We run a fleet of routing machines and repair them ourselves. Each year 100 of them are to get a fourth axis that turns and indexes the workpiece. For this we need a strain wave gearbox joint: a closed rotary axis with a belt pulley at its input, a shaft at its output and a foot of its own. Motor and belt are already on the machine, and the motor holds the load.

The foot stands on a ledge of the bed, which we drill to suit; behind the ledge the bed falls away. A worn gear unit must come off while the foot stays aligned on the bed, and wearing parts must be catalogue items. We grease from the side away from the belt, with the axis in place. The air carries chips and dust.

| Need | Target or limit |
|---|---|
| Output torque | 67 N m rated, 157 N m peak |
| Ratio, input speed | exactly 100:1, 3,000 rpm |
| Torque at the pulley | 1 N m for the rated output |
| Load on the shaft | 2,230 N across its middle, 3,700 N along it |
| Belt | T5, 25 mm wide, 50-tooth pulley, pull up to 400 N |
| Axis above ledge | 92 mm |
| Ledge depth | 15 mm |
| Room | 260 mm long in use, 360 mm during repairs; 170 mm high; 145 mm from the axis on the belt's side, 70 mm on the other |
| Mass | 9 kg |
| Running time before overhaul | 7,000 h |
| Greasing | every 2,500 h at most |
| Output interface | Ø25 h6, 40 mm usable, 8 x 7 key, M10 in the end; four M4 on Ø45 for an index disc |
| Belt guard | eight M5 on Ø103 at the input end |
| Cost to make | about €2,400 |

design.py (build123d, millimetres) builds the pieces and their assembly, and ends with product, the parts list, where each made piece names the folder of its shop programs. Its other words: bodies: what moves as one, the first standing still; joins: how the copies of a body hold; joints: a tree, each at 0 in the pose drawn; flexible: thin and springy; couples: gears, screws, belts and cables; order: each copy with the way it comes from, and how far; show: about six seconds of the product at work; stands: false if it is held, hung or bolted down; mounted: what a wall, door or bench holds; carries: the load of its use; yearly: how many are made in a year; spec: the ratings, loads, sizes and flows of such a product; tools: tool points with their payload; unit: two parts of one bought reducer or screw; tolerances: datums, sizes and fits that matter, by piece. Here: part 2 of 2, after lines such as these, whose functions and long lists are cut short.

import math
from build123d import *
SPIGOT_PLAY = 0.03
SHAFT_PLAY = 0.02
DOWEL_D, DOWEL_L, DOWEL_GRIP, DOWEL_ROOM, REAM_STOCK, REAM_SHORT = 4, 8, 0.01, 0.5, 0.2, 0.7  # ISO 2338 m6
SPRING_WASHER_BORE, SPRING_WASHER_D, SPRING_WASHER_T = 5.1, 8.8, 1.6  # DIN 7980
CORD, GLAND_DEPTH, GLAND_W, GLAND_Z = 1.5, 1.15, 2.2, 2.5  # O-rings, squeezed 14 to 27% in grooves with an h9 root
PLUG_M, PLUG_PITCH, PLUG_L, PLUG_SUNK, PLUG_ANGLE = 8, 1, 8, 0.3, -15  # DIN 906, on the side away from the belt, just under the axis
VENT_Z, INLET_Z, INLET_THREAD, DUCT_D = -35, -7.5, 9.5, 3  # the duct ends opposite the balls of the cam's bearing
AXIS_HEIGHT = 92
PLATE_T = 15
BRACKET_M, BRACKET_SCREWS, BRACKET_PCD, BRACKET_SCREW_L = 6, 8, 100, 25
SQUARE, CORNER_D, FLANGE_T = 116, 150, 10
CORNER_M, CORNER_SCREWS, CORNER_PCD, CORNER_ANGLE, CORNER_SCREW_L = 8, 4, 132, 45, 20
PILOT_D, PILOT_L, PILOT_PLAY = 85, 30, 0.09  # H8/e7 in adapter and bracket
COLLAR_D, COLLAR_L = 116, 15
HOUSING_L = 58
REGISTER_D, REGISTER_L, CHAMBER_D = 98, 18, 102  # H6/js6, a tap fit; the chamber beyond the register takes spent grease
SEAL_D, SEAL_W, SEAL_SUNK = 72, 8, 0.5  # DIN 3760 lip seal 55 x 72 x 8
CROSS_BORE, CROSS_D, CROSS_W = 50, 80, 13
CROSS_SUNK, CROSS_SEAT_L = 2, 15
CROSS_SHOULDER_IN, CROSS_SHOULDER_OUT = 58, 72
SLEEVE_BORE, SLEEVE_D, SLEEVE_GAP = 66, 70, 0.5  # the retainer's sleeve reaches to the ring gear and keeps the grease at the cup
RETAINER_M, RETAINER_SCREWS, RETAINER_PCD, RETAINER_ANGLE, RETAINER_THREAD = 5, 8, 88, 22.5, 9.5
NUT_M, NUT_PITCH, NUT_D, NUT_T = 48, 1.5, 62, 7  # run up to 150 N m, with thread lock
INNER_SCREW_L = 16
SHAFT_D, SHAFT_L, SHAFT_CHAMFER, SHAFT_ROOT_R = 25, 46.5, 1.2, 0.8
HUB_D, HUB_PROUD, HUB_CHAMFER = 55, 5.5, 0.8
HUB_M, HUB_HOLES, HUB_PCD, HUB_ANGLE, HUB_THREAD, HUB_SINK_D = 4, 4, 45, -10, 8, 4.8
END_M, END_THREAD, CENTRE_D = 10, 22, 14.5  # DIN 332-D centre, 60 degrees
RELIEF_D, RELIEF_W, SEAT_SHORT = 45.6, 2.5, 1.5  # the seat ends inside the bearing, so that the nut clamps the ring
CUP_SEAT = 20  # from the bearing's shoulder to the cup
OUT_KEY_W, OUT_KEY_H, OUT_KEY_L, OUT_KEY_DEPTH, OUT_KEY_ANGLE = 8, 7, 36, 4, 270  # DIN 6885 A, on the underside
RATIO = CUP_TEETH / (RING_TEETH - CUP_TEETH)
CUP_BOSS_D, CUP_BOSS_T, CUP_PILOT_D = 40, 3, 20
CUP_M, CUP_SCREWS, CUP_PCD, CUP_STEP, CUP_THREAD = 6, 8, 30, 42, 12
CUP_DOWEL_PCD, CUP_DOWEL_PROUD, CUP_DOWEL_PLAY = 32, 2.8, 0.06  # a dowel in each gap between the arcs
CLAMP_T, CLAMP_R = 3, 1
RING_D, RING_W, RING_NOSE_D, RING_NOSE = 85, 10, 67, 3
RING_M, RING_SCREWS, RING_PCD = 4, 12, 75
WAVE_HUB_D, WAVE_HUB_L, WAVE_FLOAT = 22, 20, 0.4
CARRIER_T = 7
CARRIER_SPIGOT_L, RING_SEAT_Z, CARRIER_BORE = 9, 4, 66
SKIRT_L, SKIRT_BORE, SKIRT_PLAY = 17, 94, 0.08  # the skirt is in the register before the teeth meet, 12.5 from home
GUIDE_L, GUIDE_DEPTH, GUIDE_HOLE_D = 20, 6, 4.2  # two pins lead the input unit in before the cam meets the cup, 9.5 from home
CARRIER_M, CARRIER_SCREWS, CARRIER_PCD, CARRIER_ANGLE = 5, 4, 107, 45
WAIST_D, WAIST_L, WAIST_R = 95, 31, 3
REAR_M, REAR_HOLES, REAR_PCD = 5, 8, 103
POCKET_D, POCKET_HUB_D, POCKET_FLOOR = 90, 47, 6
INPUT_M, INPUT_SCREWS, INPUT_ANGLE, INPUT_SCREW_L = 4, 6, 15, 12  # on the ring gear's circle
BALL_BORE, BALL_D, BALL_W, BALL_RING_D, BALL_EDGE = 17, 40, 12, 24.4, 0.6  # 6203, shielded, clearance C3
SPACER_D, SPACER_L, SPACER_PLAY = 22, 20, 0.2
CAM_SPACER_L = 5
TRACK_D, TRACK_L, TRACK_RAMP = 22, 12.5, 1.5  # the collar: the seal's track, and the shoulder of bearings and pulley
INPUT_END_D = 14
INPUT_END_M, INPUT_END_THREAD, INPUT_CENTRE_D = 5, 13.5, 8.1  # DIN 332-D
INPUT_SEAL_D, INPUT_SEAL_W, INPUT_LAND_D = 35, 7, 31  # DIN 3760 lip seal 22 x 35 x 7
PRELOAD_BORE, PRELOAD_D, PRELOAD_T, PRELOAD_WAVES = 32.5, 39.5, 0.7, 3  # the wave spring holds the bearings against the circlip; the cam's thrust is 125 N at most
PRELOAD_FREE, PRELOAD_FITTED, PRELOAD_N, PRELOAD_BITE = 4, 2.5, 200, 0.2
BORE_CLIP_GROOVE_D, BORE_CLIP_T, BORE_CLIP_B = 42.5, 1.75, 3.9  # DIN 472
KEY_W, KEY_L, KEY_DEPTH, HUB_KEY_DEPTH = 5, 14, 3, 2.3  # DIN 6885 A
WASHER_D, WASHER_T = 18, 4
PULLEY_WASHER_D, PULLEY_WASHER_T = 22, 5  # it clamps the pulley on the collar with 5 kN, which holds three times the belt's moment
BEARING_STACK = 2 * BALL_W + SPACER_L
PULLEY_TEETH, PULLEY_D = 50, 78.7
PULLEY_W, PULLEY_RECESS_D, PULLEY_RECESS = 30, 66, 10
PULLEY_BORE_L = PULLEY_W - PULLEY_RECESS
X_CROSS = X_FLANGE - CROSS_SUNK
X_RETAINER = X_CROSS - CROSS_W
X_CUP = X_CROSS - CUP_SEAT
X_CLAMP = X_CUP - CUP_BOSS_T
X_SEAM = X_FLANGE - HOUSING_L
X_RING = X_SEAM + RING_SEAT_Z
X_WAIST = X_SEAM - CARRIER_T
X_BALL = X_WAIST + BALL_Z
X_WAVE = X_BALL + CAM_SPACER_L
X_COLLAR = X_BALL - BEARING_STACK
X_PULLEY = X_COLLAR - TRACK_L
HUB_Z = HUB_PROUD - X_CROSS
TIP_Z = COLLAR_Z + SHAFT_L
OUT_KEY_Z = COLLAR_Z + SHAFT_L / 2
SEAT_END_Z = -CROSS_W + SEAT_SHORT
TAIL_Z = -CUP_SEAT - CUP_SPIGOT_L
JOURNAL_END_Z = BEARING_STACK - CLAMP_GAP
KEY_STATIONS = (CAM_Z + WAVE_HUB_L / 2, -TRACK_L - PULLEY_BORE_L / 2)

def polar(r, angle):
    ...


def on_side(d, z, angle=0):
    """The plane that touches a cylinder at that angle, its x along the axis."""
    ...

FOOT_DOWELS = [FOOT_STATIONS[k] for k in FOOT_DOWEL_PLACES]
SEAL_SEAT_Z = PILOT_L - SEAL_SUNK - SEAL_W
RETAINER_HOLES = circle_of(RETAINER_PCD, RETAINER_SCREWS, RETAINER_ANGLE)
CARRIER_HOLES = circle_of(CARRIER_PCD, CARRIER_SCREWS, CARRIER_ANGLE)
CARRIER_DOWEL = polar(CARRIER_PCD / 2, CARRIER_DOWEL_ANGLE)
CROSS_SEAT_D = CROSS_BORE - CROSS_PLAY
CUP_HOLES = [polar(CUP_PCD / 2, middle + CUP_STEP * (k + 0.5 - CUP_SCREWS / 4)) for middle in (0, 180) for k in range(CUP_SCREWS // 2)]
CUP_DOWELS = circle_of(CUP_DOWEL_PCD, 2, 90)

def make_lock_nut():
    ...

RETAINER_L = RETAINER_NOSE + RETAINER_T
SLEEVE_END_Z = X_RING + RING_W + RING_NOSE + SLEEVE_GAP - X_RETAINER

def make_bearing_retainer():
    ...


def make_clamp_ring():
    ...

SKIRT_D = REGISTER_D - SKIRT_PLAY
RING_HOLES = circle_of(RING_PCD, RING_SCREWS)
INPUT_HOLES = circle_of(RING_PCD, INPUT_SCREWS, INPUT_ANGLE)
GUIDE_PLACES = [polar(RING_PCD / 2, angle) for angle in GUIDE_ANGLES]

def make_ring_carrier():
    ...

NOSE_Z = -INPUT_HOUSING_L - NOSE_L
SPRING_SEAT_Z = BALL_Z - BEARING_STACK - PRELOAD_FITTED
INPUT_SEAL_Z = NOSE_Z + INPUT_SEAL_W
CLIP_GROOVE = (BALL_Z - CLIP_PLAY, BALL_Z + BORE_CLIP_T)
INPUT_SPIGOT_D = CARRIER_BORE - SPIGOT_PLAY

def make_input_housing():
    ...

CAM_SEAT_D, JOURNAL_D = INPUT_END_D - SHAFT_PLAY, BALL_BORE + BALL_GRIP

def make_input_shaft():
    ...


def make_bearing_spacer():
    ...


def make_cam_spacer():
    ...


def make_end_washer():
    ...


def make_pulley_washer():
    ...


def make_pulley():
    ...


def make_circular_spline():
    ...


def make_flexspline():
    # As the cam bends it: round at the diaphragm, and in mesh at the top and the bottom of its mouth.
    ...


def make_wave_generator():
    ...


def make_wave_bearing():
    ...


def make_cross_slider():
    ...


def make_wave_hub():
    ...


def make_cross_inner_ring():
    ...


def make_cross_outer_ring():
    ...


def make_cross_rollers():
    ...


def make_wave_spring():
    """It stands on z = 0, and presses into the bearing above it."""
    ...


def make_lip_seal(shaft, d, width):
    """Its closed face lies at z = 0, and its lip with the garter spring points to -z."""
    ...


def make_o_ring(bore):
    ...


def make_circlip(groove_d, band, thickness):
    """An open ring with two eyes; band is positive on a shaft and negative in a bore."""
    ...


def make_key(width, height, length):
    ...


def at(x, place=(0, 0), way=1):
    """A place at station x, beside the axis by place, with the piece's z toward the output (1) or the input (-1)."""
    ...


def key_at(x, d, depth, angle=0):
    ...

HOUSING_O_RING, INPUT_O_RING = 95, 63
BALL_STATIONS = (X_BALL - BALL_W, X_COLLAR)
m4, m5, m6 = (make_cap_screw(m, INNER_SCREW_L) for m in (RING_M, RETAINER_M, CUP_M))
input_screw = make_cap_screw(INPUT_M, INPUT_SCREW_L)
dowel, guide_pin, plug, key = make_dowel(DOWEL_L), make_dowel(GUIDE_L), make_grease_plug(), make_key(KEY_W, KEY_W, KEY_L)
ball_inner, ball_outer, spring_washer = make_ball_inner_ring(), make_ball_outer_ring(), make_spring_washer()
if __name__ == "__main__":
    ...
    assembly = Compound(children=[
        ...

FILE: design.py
        key_at(X_CROSS + OUT_KEY_Z, SHAFT_D, OUT_KEY_DEPTH, OUT_KEY_ANGLE) * make_key(OUT_KEY_W, OUT_KEY_H, OUT_KEY_L),  # Output key-1
        at(X_CROSS) * make_cross_inner_ring(),  # Output bearing inner ring-1
        at(X_CROSS) * make_cross_rollers(),  # Output bearing rollers-1
        at(X_CROSS) * make_cross_outer_ring(),  # Output bearing outer ring-1
        at(X_RETAINER) * make_lock_nut(),  # Lock nut-1
        at(X_RETAINER) * make_bearing_retainer(),  # Bearing retainer-1
        *[at(X_RETAINER - RETAINER_L, p, -1) * m5 for p in RETAINER_HOLES],  # Retainer screw, thread lock
        *[at(X_CUP - CUP_DOWEL_PROUD, p) * dowel for p in CUP_DOWELS],  # Cup dowel
        at(X_CUP) * make_flexspline(),  # Flexspline-1
        at(X_CLAMP) * make_clamp_ring(),  # Clamp ring-1
        *[at(X_CLAMP - CLAMP_T, p, -1) * m6 for p in CUP_HOLES],  # Cup screw, thread lock
        at(X_SEAM) * make_ring_carrier(),  # Ring carrier-1
        at(X_SEAM - DOWEL_L / 2, CARRIER_DOWEL) * dowel,  # Carrier dowel-1
        at(X_SEAM + GLAND_Z + GLAND_W / 2) * make_o_ring(HOUSING_O_RING),  # Housing O-ring-1
        at(X_RING) * make_circular_spline(),  # Circular spline-1
        *[at(X_RING + RING_W, p) * m4 for p in RING_HOLES],  # Ring screw, thread lock
        *[at(X_WAIST, p, -1) * spring_washer for p in CARRIER_HOLES],  # Spring washer
        *[at(X_WAIST - SPRING_WASHER_T, p, -1) * m5 for p in CARRIER_HOLES],  # Carrier screw
        *[at(X_WAIST + GUIDE_DEPTH, p, -1) * guide_pin for p in GUIDE_PLACES],  # Guide pin
        at(X_WAIST) * make_input_housing(),  # Input housing-1
        at(X_WAIST) * on_side(WAIST_D - 2 * PLUG_SUNK, INLET_Z, PLUG_ANGLE).location * plug,  # Grease plug-2
        at(X_WAIST + GLAND_Z + GLAND_W / 2) * make_o_ring(INPUT_O_RING),  # Input O-ring-1
        *[at(X_WAIST - POCKET_FLOOR, p, -1) * input_screw for p in INPUT_HOLES],  # Input housing screw, thread lock
        at(X_COLLAR) * make_input_shaft(),  # Input shaft-1
        *[at(x) * ball_inner for x in BALL_STATIONS],  # Input bearing inner ring
        *[at(x) * ball_outer for x in BALL_STATIONS],  # Input bearing outer ring
        at(X_BALL - BALL_W) * make_bearing_spacer(),  # Bearing spacer-1
        at(X_WAVE) * make_cam_spacer(),  # Cam spacer-1
        at(X_WAIST + SPRING_SEAT_Z) * make_wave_spring(),  # Wave spring-1
        at(X_BALL) * make_circlip(BORE_CLIP_GROOVE_D, -BORE_CLIP_B, BORE_CLIP_T),  # Bore circlip-1
        at(X_WAIST + NOSE_Z, way=-1) * make_lip_seal(TRACK_D, INPUT_SEAL_D, INPUT_SEAL_W),  # Input seal-1
        *[key_at(X_COLLAR + z, INPUT_END_D, KEY_DEPTH) * key for z in KEY_STATIONS],  # Input key
        at(X_WAVE) * make_wave_hub(),  # Wave generator hub-1
        at(X_WAVE) * make_cross_slider(),  # Cross slider-1
        at(X_WAVE) * make_wave_generator(),  # Wave generator-1
        at(X_WAVE) * make_wave_bearing(),  # Wave generator bearing-1
        at(X_PULLEY) * make_pulley(),  # Pulley-1
        at(X_WAVE + WAVE_HUB_L) * make_end_washer(),  # End washer-1
        at(X_PULLEY - PULLEY_BORE_L, way=-1) * make_pulley_washer(),  # Pulley washer-1
        at(X_WAVE + WAVE_HUB_L + WASHER_T) * m5,  # End screw, thread lock-1
        at(X_PULLEY - PULLEY_BORE_L - PULLEY_WASHER_T, way=-1) * m5,  # End screw, thread lock-2
    ])


def copies(name, count):
    return [f"{name}-{k + 1}" for k in range(count)]


def put(names, way, travel):
    """A step of the assembly along the axis, from the output side (1) or the input side (-1)."""
    return {"put": [names] if isinstance(names, str) else names, "from": [way, 0, 0], "travel": travel}


def cap_screw(m, length, finish="blackened steel"):
    return {"bought": f"ISO4762 M{m}x{length}", "finish": finish}


def seat(d, z, size, **more):
    """A toleranced diameter."""
    return {"at": [-d / 2, 0, z], "size": size, **more}


def face(d, z):
    """A face that sets where the gear's parts or the input bearings stand along the axis."""
    return {"at": [-d / 2, 0, z], "place": 0.04}


def gland_root(d):
    return seat(d - 2 * GLAND_DEPTH, GLAND_Z + GLAND_W / 2, "h9")


GENERAL, DOWEL_FIT, PULLEY_FIT = "ISO 2768-mK", [-0.016, 0.004], [0, 0.011]  # N7; a tap fit in the pulley's H7
RATED_NM, PEAK_NM, INPUT_NM, RADIAL_N, AXIAL_N = 67, 157, 1, 2230, 3700  # ratings of the size
BELT_N = 400  # the most that a belt may pull; it runs at 150
GEAR_SET = "strain wave gear set, size 25, ratio 100"
CROSS_BEARING = "crossed roller bearing RB5013 CC0, 50 x 80 x 13, preloaded"
WAVE_PARTS = ["Wave generator hub-1", "Cross slider-1", "Wave generator-1", "Wave generator bearing-1"]
CROSS_PARTS = ["Output bearing inner ring-1", "Output bearing rollers-1", "Output bearing outer ring-1"]
NUT_THREAD = {"d": NUT_M, "pitch": NUT_PITCH}

product = {
    "name": "Strain wave gearbox joint with belt pulley and bracket",
    "yearly": 100,
    "pieces": {
        "Bracket": {"folder": "bracket", "material": "aluminium 7075-T6", "finish": "aluminium"},
        "Adapter": {"folder": "adapter", "material": "steel C45", "finish": "blackened steel"},
        "Housing": {"folder": "housing", "material": "ductile iron", "finish": "blackened steel"},
        "Output shaft": {"folder": "output_shaft", "material": "alloy steel 42CrMo4", "finish": "steel",
                         "threads": [{"male": True, **NUT_THREAD, "from": [0, 0, -CUP_SEAT], "to": [0, 0, SEAT_END_Z - RELIEF_W]}]},
        "Lock nut": {"folder": "lock_nut", "material": "steel C45", "finish": "blackened steel",
                     "threads": [{"male": False, **NUT_THREAD, "from": [0, 0, 0], "to": [0, 0, -NUT_T]}]},
        "Bearing retainer": {"folder": "bearing_retainer", "material": "steel C45", "finish": "blackened steel"},
        "Clamp ring": {"folder": "clamp_ring", "material": "steel C45", "finish": "blackened steel"},
        "Ring carrier": {"folder": "ring_carrier", "material": "steel C45", "finish": "blackened steel"},
        "Input housing": {"folder": "input_housing", "material": "steel C45", "finish": "blackened steel"},
        "Input shaft": {"folder": "input_shaft", "material": "alloy steel 42CrMo4", "finish": "steel"},
        "Bearing spacer": {"folder": "bearing_spacer", "material": "free-cutting steel 11SMnPb30", "finish": "blackened steel"},
        "Cam spacer": {"folder": "cam_spacer", "material": "free-cutting steel 11SMnPb30", "finish": "blackened steel"},
        "End washer": {"folder": "end_washer", "material": "free-cutting steel 11SMnPb30", "finish": "blackened steel"},
        "Pulley washer": {"folder": "pulley_washer", "material": "free-cutting steel 11SMnPb30", "finish": "blackened steel"},
        "Pulley": {"bought": f"timing pulley T5, {PULLEY_TEETH} teeth, {PULLEY_W} wide, no flanges, supplied recessed and bored {INPUT_END_D} H7 with keyway",
                   "material": "aluminium 6061-T6", "finish": "#8a8f92 anodised aluminium", "grams": 275},
        "Circular spline": {"bought": GEAR_SET, "material": "ductile iron", "finish": "steel", "grams": 175},
        "Flexspline": {"bought": GEAR_SET, "material": "alloy steel 42CrMo4", "finish": "steel", "grams": 50},
        "Wave generator": {"bought": GEAR_SET, "material": "steel C45", "finish": "steel", "grams": 90},
        "Wave generator bearing": {"bought": GEAR_SET, "material": "bearing steel 100Cr6", "finish": "steel", "grams": 48},
        "Wave generator hub": {"bought": GEAR_SET, "material": "steel C45", "finish": "steel", "grams": 52},
        "Cross slider": {"bought": GEAR_SET, "material": "sintered steel", "finish": "blackened steel", "grams": 17},
        "Output bearing inner ring": {"bought": CROSS_BEARING, "material": "bearing steel 100Cr6", "finish": "steel", "grams": 95},
        "Output bearing rollers": {"bought": CROSS_BEARING, "material": "bearing steel 100Cr6", "finish": "steel", "grams": 35},
        "Output bearing outer ring": {"bought": CROSS_BEARING, "material": "bearing steel 100Cr6", "finish": "steel", "grams": 140},
        "Input bearing inner ring": {"bought": "BEARING 6203"},
        "Input bearing outer ring": {"bought": "BEARING 6203"},
        "Output seal": {"bought": "radial shaft seal DIN 3760 A 55 x 72 x 8, NBR", "material": "rubber NBR", "finish": "black rubber", "grams": 20},
        "Input seal": {"bought": "radial shaft seal DIN 3760 A 22 x 35 x 7, NBR", "material": "rubber NBR", "finish": "black rubber", "grams": 7},
        "Housing O-ring": {"bought": f"ORING {HOUSING_O_RING}x{CORD}", "material": "rubber NBR"},
        "Input O-ring": {"bought": f"ORING {INPUT_O_RING}x{CORD}", "material": "rubber NBR"},
        "Wave spring": {"bought": f"bearing preload wave spring {PRELOAD_D} x {PRELOAD_BORE} x {PRELOAD_T}, free height {PRELOAD_FREE}, {PRELOAD_N} N at {PRELOAD_FITTED}",
                        "material": "spring steel", "finish": "blackened steel", "grams": 2, "flexible": True},
        "Bore circlip": {"bought": "circlip DIN 472 40 x 1.75", "material": "spring steel", "finish": "blackened steel", "grams": 5, "flexible": True},
        "Output key": {"bought": "parallel key DIN 6885 A 8 x 7 x 36", "material": "steel C45", "finish": "steel", "grams": 15},
        "Input key": {"bought": "parallel key DIN 6885 A 5 x 5 x 14", "material": "steel C45", "finish": "steel", "grams": 3},
        "Cup dowel": {"bought": f"ISO2338 {DOWEL_D}x{DOWEL_L}"},
        "Carrier dowel": {"bought": f"ISO2338 {DOWEL_D}x{DOWEL_L}"},
        "Guide pin": {"bought": f"ISO2338 {DOWEL_D}x{GUIDE_L}"},
        "Spring washer": {"bought": "spring washer DIN 7980 5", "material": "spring steel", "finish": "blackened steel", "grams": 0.5},
        "Grease plug": {"bought": f"taper plug DIN 906 M{PLUG_M} x {PLUG_PITCH}, with sealant", "material": "free-cutting steel 11SMnPb30", "finish": "blackened steel",
                        "grams": 3, "threads": [{"male": True, "d": PLUG_M, "pitch": PLUG_PITCH, "from": [0, 0, 0], "to": [0, 0, -PLUG_L]}]},
        "Bracket screw": cap_screw(BRACKET_M, BRACKET_SCREW_L, "zinc steel"),
        "Corner screw": cap_screw(CORNER_M, CORNER_SCREW_L, "zinc steel"),
        "Carrier screw": cap_screw(CARRIER_M, INNER_SCREW_L),
        "Retainer screw, thread lock": cap_screw(RETAINER_M, INNER_SCREW_L),
        "Cup screw, thread lock": cap_screw(CUP_M, INNER_SCREW_L),
        "Ring screw, thread lock": cap_screw(RING_M, INNER_SCREW_L),
        "Input housing screw, thread lock": cap_screw(INPUT_M, INPUT_SCREW_L),
        "End screw, thread lock": cap_screw(INPUT_END_M, INNER_SCREW_L),
    },
    # The rollers circle at half the output's speed, and the wave generator bearing's outer race turns with the cup; each goes with its inner ring
    "bodies": {
        "frame": ["Bracket-1"],
        "output": ["Output shaft-1", "Output key-1", *CROSS_PARTS[:2], "Lock nut-1", "Flexspline-1", "Clamp ring-1",
                   *copies("Cup dowel", len(CUP_DOWELS)), *copies("Cup screw, thread lock", CUP_SCREWS)],
        "input": ["Input shaft-1", *copies("Input bearing inner ring", 2), "Bearing spacer-1", "Cam spacer-1", *copies("Input key", 2),
                  *WAVE_PARTS, "Pulley-1", "End washer-1", "Pulley washer-1", *copies("End screw, thread lock", 2)],
    },
    "joins": [
        ["Output key-1", "Output shaft-1", "press"],
        ["Output seal-1", "Housing-1", "press"],
        ["Input seal-1", "Input housing-1", "press"],
        ["Carrier dowel-1", "Housing-1", "press"],
        ["Bore circlip-1", "Input housing-1", "snap"],  # sprung into its groove with pliers
        *[[pin, "Ring carrier-1", "press"] for pin in copies("Guide pin", len(GUIDE_PLACES))],
        *[[pin, "Output shaft-1", "press"] for pin in copies("Cup dowel", len(CUP_DOWELS))],
        *[[part, "Input shaft-1", "press"] for part in copies("Input bearing inner ring", 2) + copies("Input key", 2)],
    ],
    "joints": [
        {"name": "output", "type": "hinge", "on": "frame", "moves": "output", "at": [X_CROSS - CROSS_W / 2, 0, AXIS_HEIGHT], "axis": [1, 0, 0]},
        {"name": "input", "type": "hinge", "on": "frame", "moves": "input", "at": [X_BALL - BEARING_STACK / 2, 0, AXIS_HEIGHT], "axis": [1, 0, 0]},
    ],
    # The pulley drives, and the shaft follows it backward; the pair is stated from the slow side
    "couples": [{"follows": "input", "drive": "output", "ratio": -RATIO, "between": ["Wave generator bearing-1", "Flexspline-1"], "unit": True}],
    "order": [
        {"put": ["Housing-1"]},
        {"group": "output spindle", "steps": [
            {"put": ["Output shaft-1"]},
            put(CROSS_PARTS, -1, 35),
            put("Lock nut-1", -1, 20),
            put(copies("Cup dowel", len(CUP_DOWELS)), -1, 15)]},
        put("@output spindle", -1, 150),
        put("Bearing retainer-1", -1, 50),
        put(copies("Retainer screw, thread lock", RETAINER_SCREWS), -1, 60),
        put("Output seal-1", 1, 75),
        put("Flexspline-1", -1, 40),
        put("Clamp ring-1", -1, 40),
        put(copies("Cup screw, thread lock", CUP_SCREWS), -1, 50),
        put("Carrier dowel-1", -1, 10),
        {"group": "ring gear", "steps": [
            {"put": ["Ring carrier-1"]},
            put(copies("Guide pin", len(GUIDE_PLACES)), -1, 10),
            put("Circular spline-1", 1, 15),
            put(copies("Ring screw, thread lock", RING_SCREWS), 1, 25),
            put("Housing O-ring-1", 1, 25)]},
        put("@ring gear", -1, 25),  # greased; the skirt leads the teeth in, the screws draw the spigot home, and the fits alone centre it
        put(copies("Spring washer", CARRIER_SCREWS), -1, 10),
        put(copies("Carrier screw", CARRIER_SCREWS), -1, 25),
        {"group": "input unit", "steps": [
            {"put": ["Input housing-1"]},
            {"group": "input spindle", "steps": [
                {"put": ["Input shaft-1"]},
                put(["Input bearing inner ring-2", "Input bearing outer ring-2"], 1, 75),
                put("Bearing spacer-1", 1, 65),
                put(["Input bearing inner ring-1", "Input bearing outer ring-1"], 1, 45)]},
            put("Wave spring-1", 1, 60),
            put("@input spindle", 1, 90),
            put("Bore circlip-1", 1, 30),
            put("Cam spacer-1", 1, 30),
            put("Input seal-1", -1, 35),  # like the output seal, over a fitting sleeve
            put("Input O-ring-1", 1, 30),
            {"put": copies("Input key", 2), "from": [0, 1, 0], "travel": 10},
            put(WAVE_PARTS, 1, 25),
            put("End washer-1", 1, 10),
            put("End screw, thread lock-1", 1, 20)]},
        put("@input unit", -1, 45),  # greased, led by the guide pins, and turned slowly as the cam bends the cup into mesh; a straight move
        put(copies("Input housing screw, thread lock", INPUT_SCREWS), -1, 50),
        {"put": copies("Grease plug", 2), "from": [0, *polar(1, PLUG_ANGLE)], "travel": 20},
        {"group": "foot", "steps": [
            {"put": ["Bracket-1"]},
            put("Adapter-1", -1, 30),
            put(copies("Bracket screw", BRACKET_SCREWS), 1, 30)]},
        put("@foot", 1, 95),  # the same move as on the machine, where the foot is bolted to the bed and the gear unit slides into it
        put(copies("Corner screw", CORNER_SCREWS), -1, 25),
        put("Pulley-1", -1, 30),
        put("Pulley washer-1", -1, 20),
        put("End screw, thread lock-2", -1, 35),
        {"put": ["Output key-1"], "from": [0, 0, -1], "travel": 10},
    ],
    "show": [{"move": {"output": 360 / RATIO}, "seconds": 1.5, "steady": True}, {"move": {"output": 190}, "seconds": 2.5}, {"move": {"output": 100}, "seconds": 2}],
    "stands": False,
    "mounted": ["Bracket-1"],
    # It comes without motor, brake, encoder or cable, so it has no drives and no supply.
    "tools": [{"on": "Output shaft-1", "at": [X_CROSS + OUT_KEY_Z, 0, AXIS_HEIGHT], "payload_kg": round(RADIAL_N / 9.81)}],
    "carries": [{"on": ["Output shaft-1"], "newtons": RADIAL_N}],
    "spec": {
        "grams": 8000,
        "size": [235, 190, 152],
        "rpm": 3000,
        "mates": [["Output shaft-1", f"M{END_M}"], ["Output shaft-1", f"PCD {HUB_PCD}"], ["Input housing-1", f"PCD {REAR_PCD}"]],
        # No motor is fitted: "rated" is what the user's motor and belt must give at the pulley
        "work": [{"drive": "input", "by": "motor", "out": "output", "travel": 360 / RATIO, "newtons": 1000 * RATED_NM, "rated": 1000 * INPUT_NM}],
        "loads": [{"joint": "output", "newton_metres": PEAK_NM},
                  {"on": "Output shaft-1", "newtons": AXIAL_N, "way": [-1, 0, 0], "at": [X_CROSS + TIP_Z, 0, AXIS_HEIGHT]},
                  {"on": "Pulley-1", "newtons": BELT_N, "way": [0, -1, 0], "at": [X_PULLEY - PULLEY_W / 2, 0, AXIS_HEIGHT]}],
    },
    # Housing and carrier each have their fits turned in one chucking, and the ring gear's seat lies within 0.03 of the output's axis (root sum square).
    # Along the axis, ring gear and cup meet within 0.2, and the cam within 0.4 of its place, 0.5 inside the cup's mouth.
    "tolerances": {
        "Bracket": {"general": GENERAL, "datums": [[0, -AXIS_HEIGHT + 10, -PLATE_T], [PILOT_D / 2, 0, -PLATE_T / 2]],
                    "features": [seat(PILOT_D, -PLATE_T / 2, "H8"), *[{"at": [x, 5 - AXIS_HEIGHT, -PLATE_T / 2], "size": "H7"} for x in FOOT_DOWELS]]},
        "Adapter": {"general": GENERAL, "datums": [[PILOT_D / 2 + 3, 0, 0], [PILOT_D / 2, 0, FLANGE_T]], "features": [seat(PILOT_D, FLANGE_T, "H8")]},
        "Housing": {"general": GENERAL, "datums": [[COLLAR_D / 2 - 3, 0, -HOUSING_L], [REGISTER_D / 2, 0, 5 - HOUSING_L]],
                    "features": [seat(REGISTER_D, 5 - HOUSING_L, "H6"), seat(CROSS_D, -CROSS_W / 2, "H6", position=0.02), seat(SEAL_D, SEAL_SEAT_Z + SEAL_W / 2, "H8"),
                                 seat(PILOT_D - PILOT_PLAY, PILOT_L / 2, "js7"), {"at": [*CARRIER_DOWEL, 2 - HOUSING_L], "size": DOWEL_FIT, "position": 0.05},
                                 face(CROSS_D - 4, -CROSS_SUNK)]},
        "Bearing retainer": {"general": GENERAL, "datums": [[CROSS_D / 2 - 2, 0, 0], [CROSS_D / 2 - SPIGOT_PLAY, 0, -1]],
                             "features": [seat(CROSS_D - 2 * SPIGOT_PLAY, -1, "js7"), face(SLEEVE_BORE + 0.5, SLEEVE_END_Z)]},
        "Ring carrier": {"general": GENERAL, "datums": [[COLLAR_D / 2 - 3, 0, 0], [REGISTER_D / 2, 0, 6]],
                         "features": [seat(REGISTER_D, 6, "js6"), seat(SKIRT_D, SKIRT_L - 4, "js8"), seat(RING_D, 6, "H6", position=0.02),
                                      seat(CARRIER_BORE, -2, "H7", position=0.02), gland_root(REGISTER_D), face(RING_D - 3, RING_SEAT_Z), face(WAIST_D - 3, -CARRIER_T),
                                      *[{"at": [x, y, 2 - CARRIER_T], "size": DOWEL_FIT, "position": 0.05} for x, y in GUIDE_PLACES]]},
        "Input housing": {"general": GENERAL, "datums": [[WAIST_D / 2 - 3, 0, 0], [INPUT_SPIGOT_D / 2, 0, 1.5]],
                          "features": [seat(INPUT_SPIGOT_D, 1.5, "js7"), seat(BALL_D, -BALL_W, "H7", position=0.02), seat(INPUT_SEAL_D, INPUT_SEAL_Z - 3, "H8"),
                                       gland_root(CARRIER_BORE), face(BALL_D - 3, SPRING_SEAT_Z), face(BALL_D + 1, CLIP_GROOVE[1]),
                                       *[{"at": [x, y, -POCKET_FLOOR / 2], "position": 0.1} for x, y in GUIDE_PLACES]]},
        "Output shaft": {"general": GENERAL, "datums": [[CROSS_SHOULDER_IN / 2 - 2, 0, 0], [CROSS_SEAT_D / 2, 0, -CROSS_W / 2]],
                         "features": [seat(CROSS_SEAT_D, -CROSS_W / 2, "js5"), seat(SHAFT_D, OUT_KEY_Z, "h6", position=0.02),
                                      seat(HUB_D, HUB_Z - SEAL_W, "h8", ra=0.4), seat(CUP_PILOT_D - SHAFT_PLAY, TAIL_Z + 2, "js6", position=0.02),
                                      face(CUP_BOSS_D - 1, -CUP_SEAT), *[{"at": [x, y, 2 - CUP_SEAT], "size": DOWEL_FIT, "position": 0.03} for x, y in CUP_DOWELS]]},
        "Input shaft": {"general": GENERAL, "datums": [[TRACK_D / 2 - 1, 0, 0], [JOURNAL_D / 2, 0, BALL_W / 2]],
                        "features": [*[seat(JOURNAL_D, z, "js5") for z in (BALL_W / 2, BEARING_STACK - BALL_W / 2)], seat(TRACK_D, -TRACK_L / 2, "h8", ra=0.4),
                                     seat(CAM_SEAT_D, KEY_STATIONS[0], "js6", position=0.02), seat(INPUT_END_D, KEY_STATIONS[1], PULLEY_FIT, position=0.02),
                                     face(JOURNAL_D - 1.5, JOURNAL_END_Z)]},
        "Bearing spacer": {"general": GENERAL, "datums": [[SPACER_D / 2 - 1, 0, 0], [SPACER_D / 2, 0, -SPACER_L / 2]], "features": [face(SPACER_D - 2, -SPACER_L)]},
        "Cam spacer": {"general": GENERAL, "datums": [[SPACER_D / 2 - 1, 0, 0], [SPACER_D / 2, 0, -CAM_SPACER_L / 2]], "features": [face(SPACER_D - 2, -CAM_SPACER_L)]},
    },
}
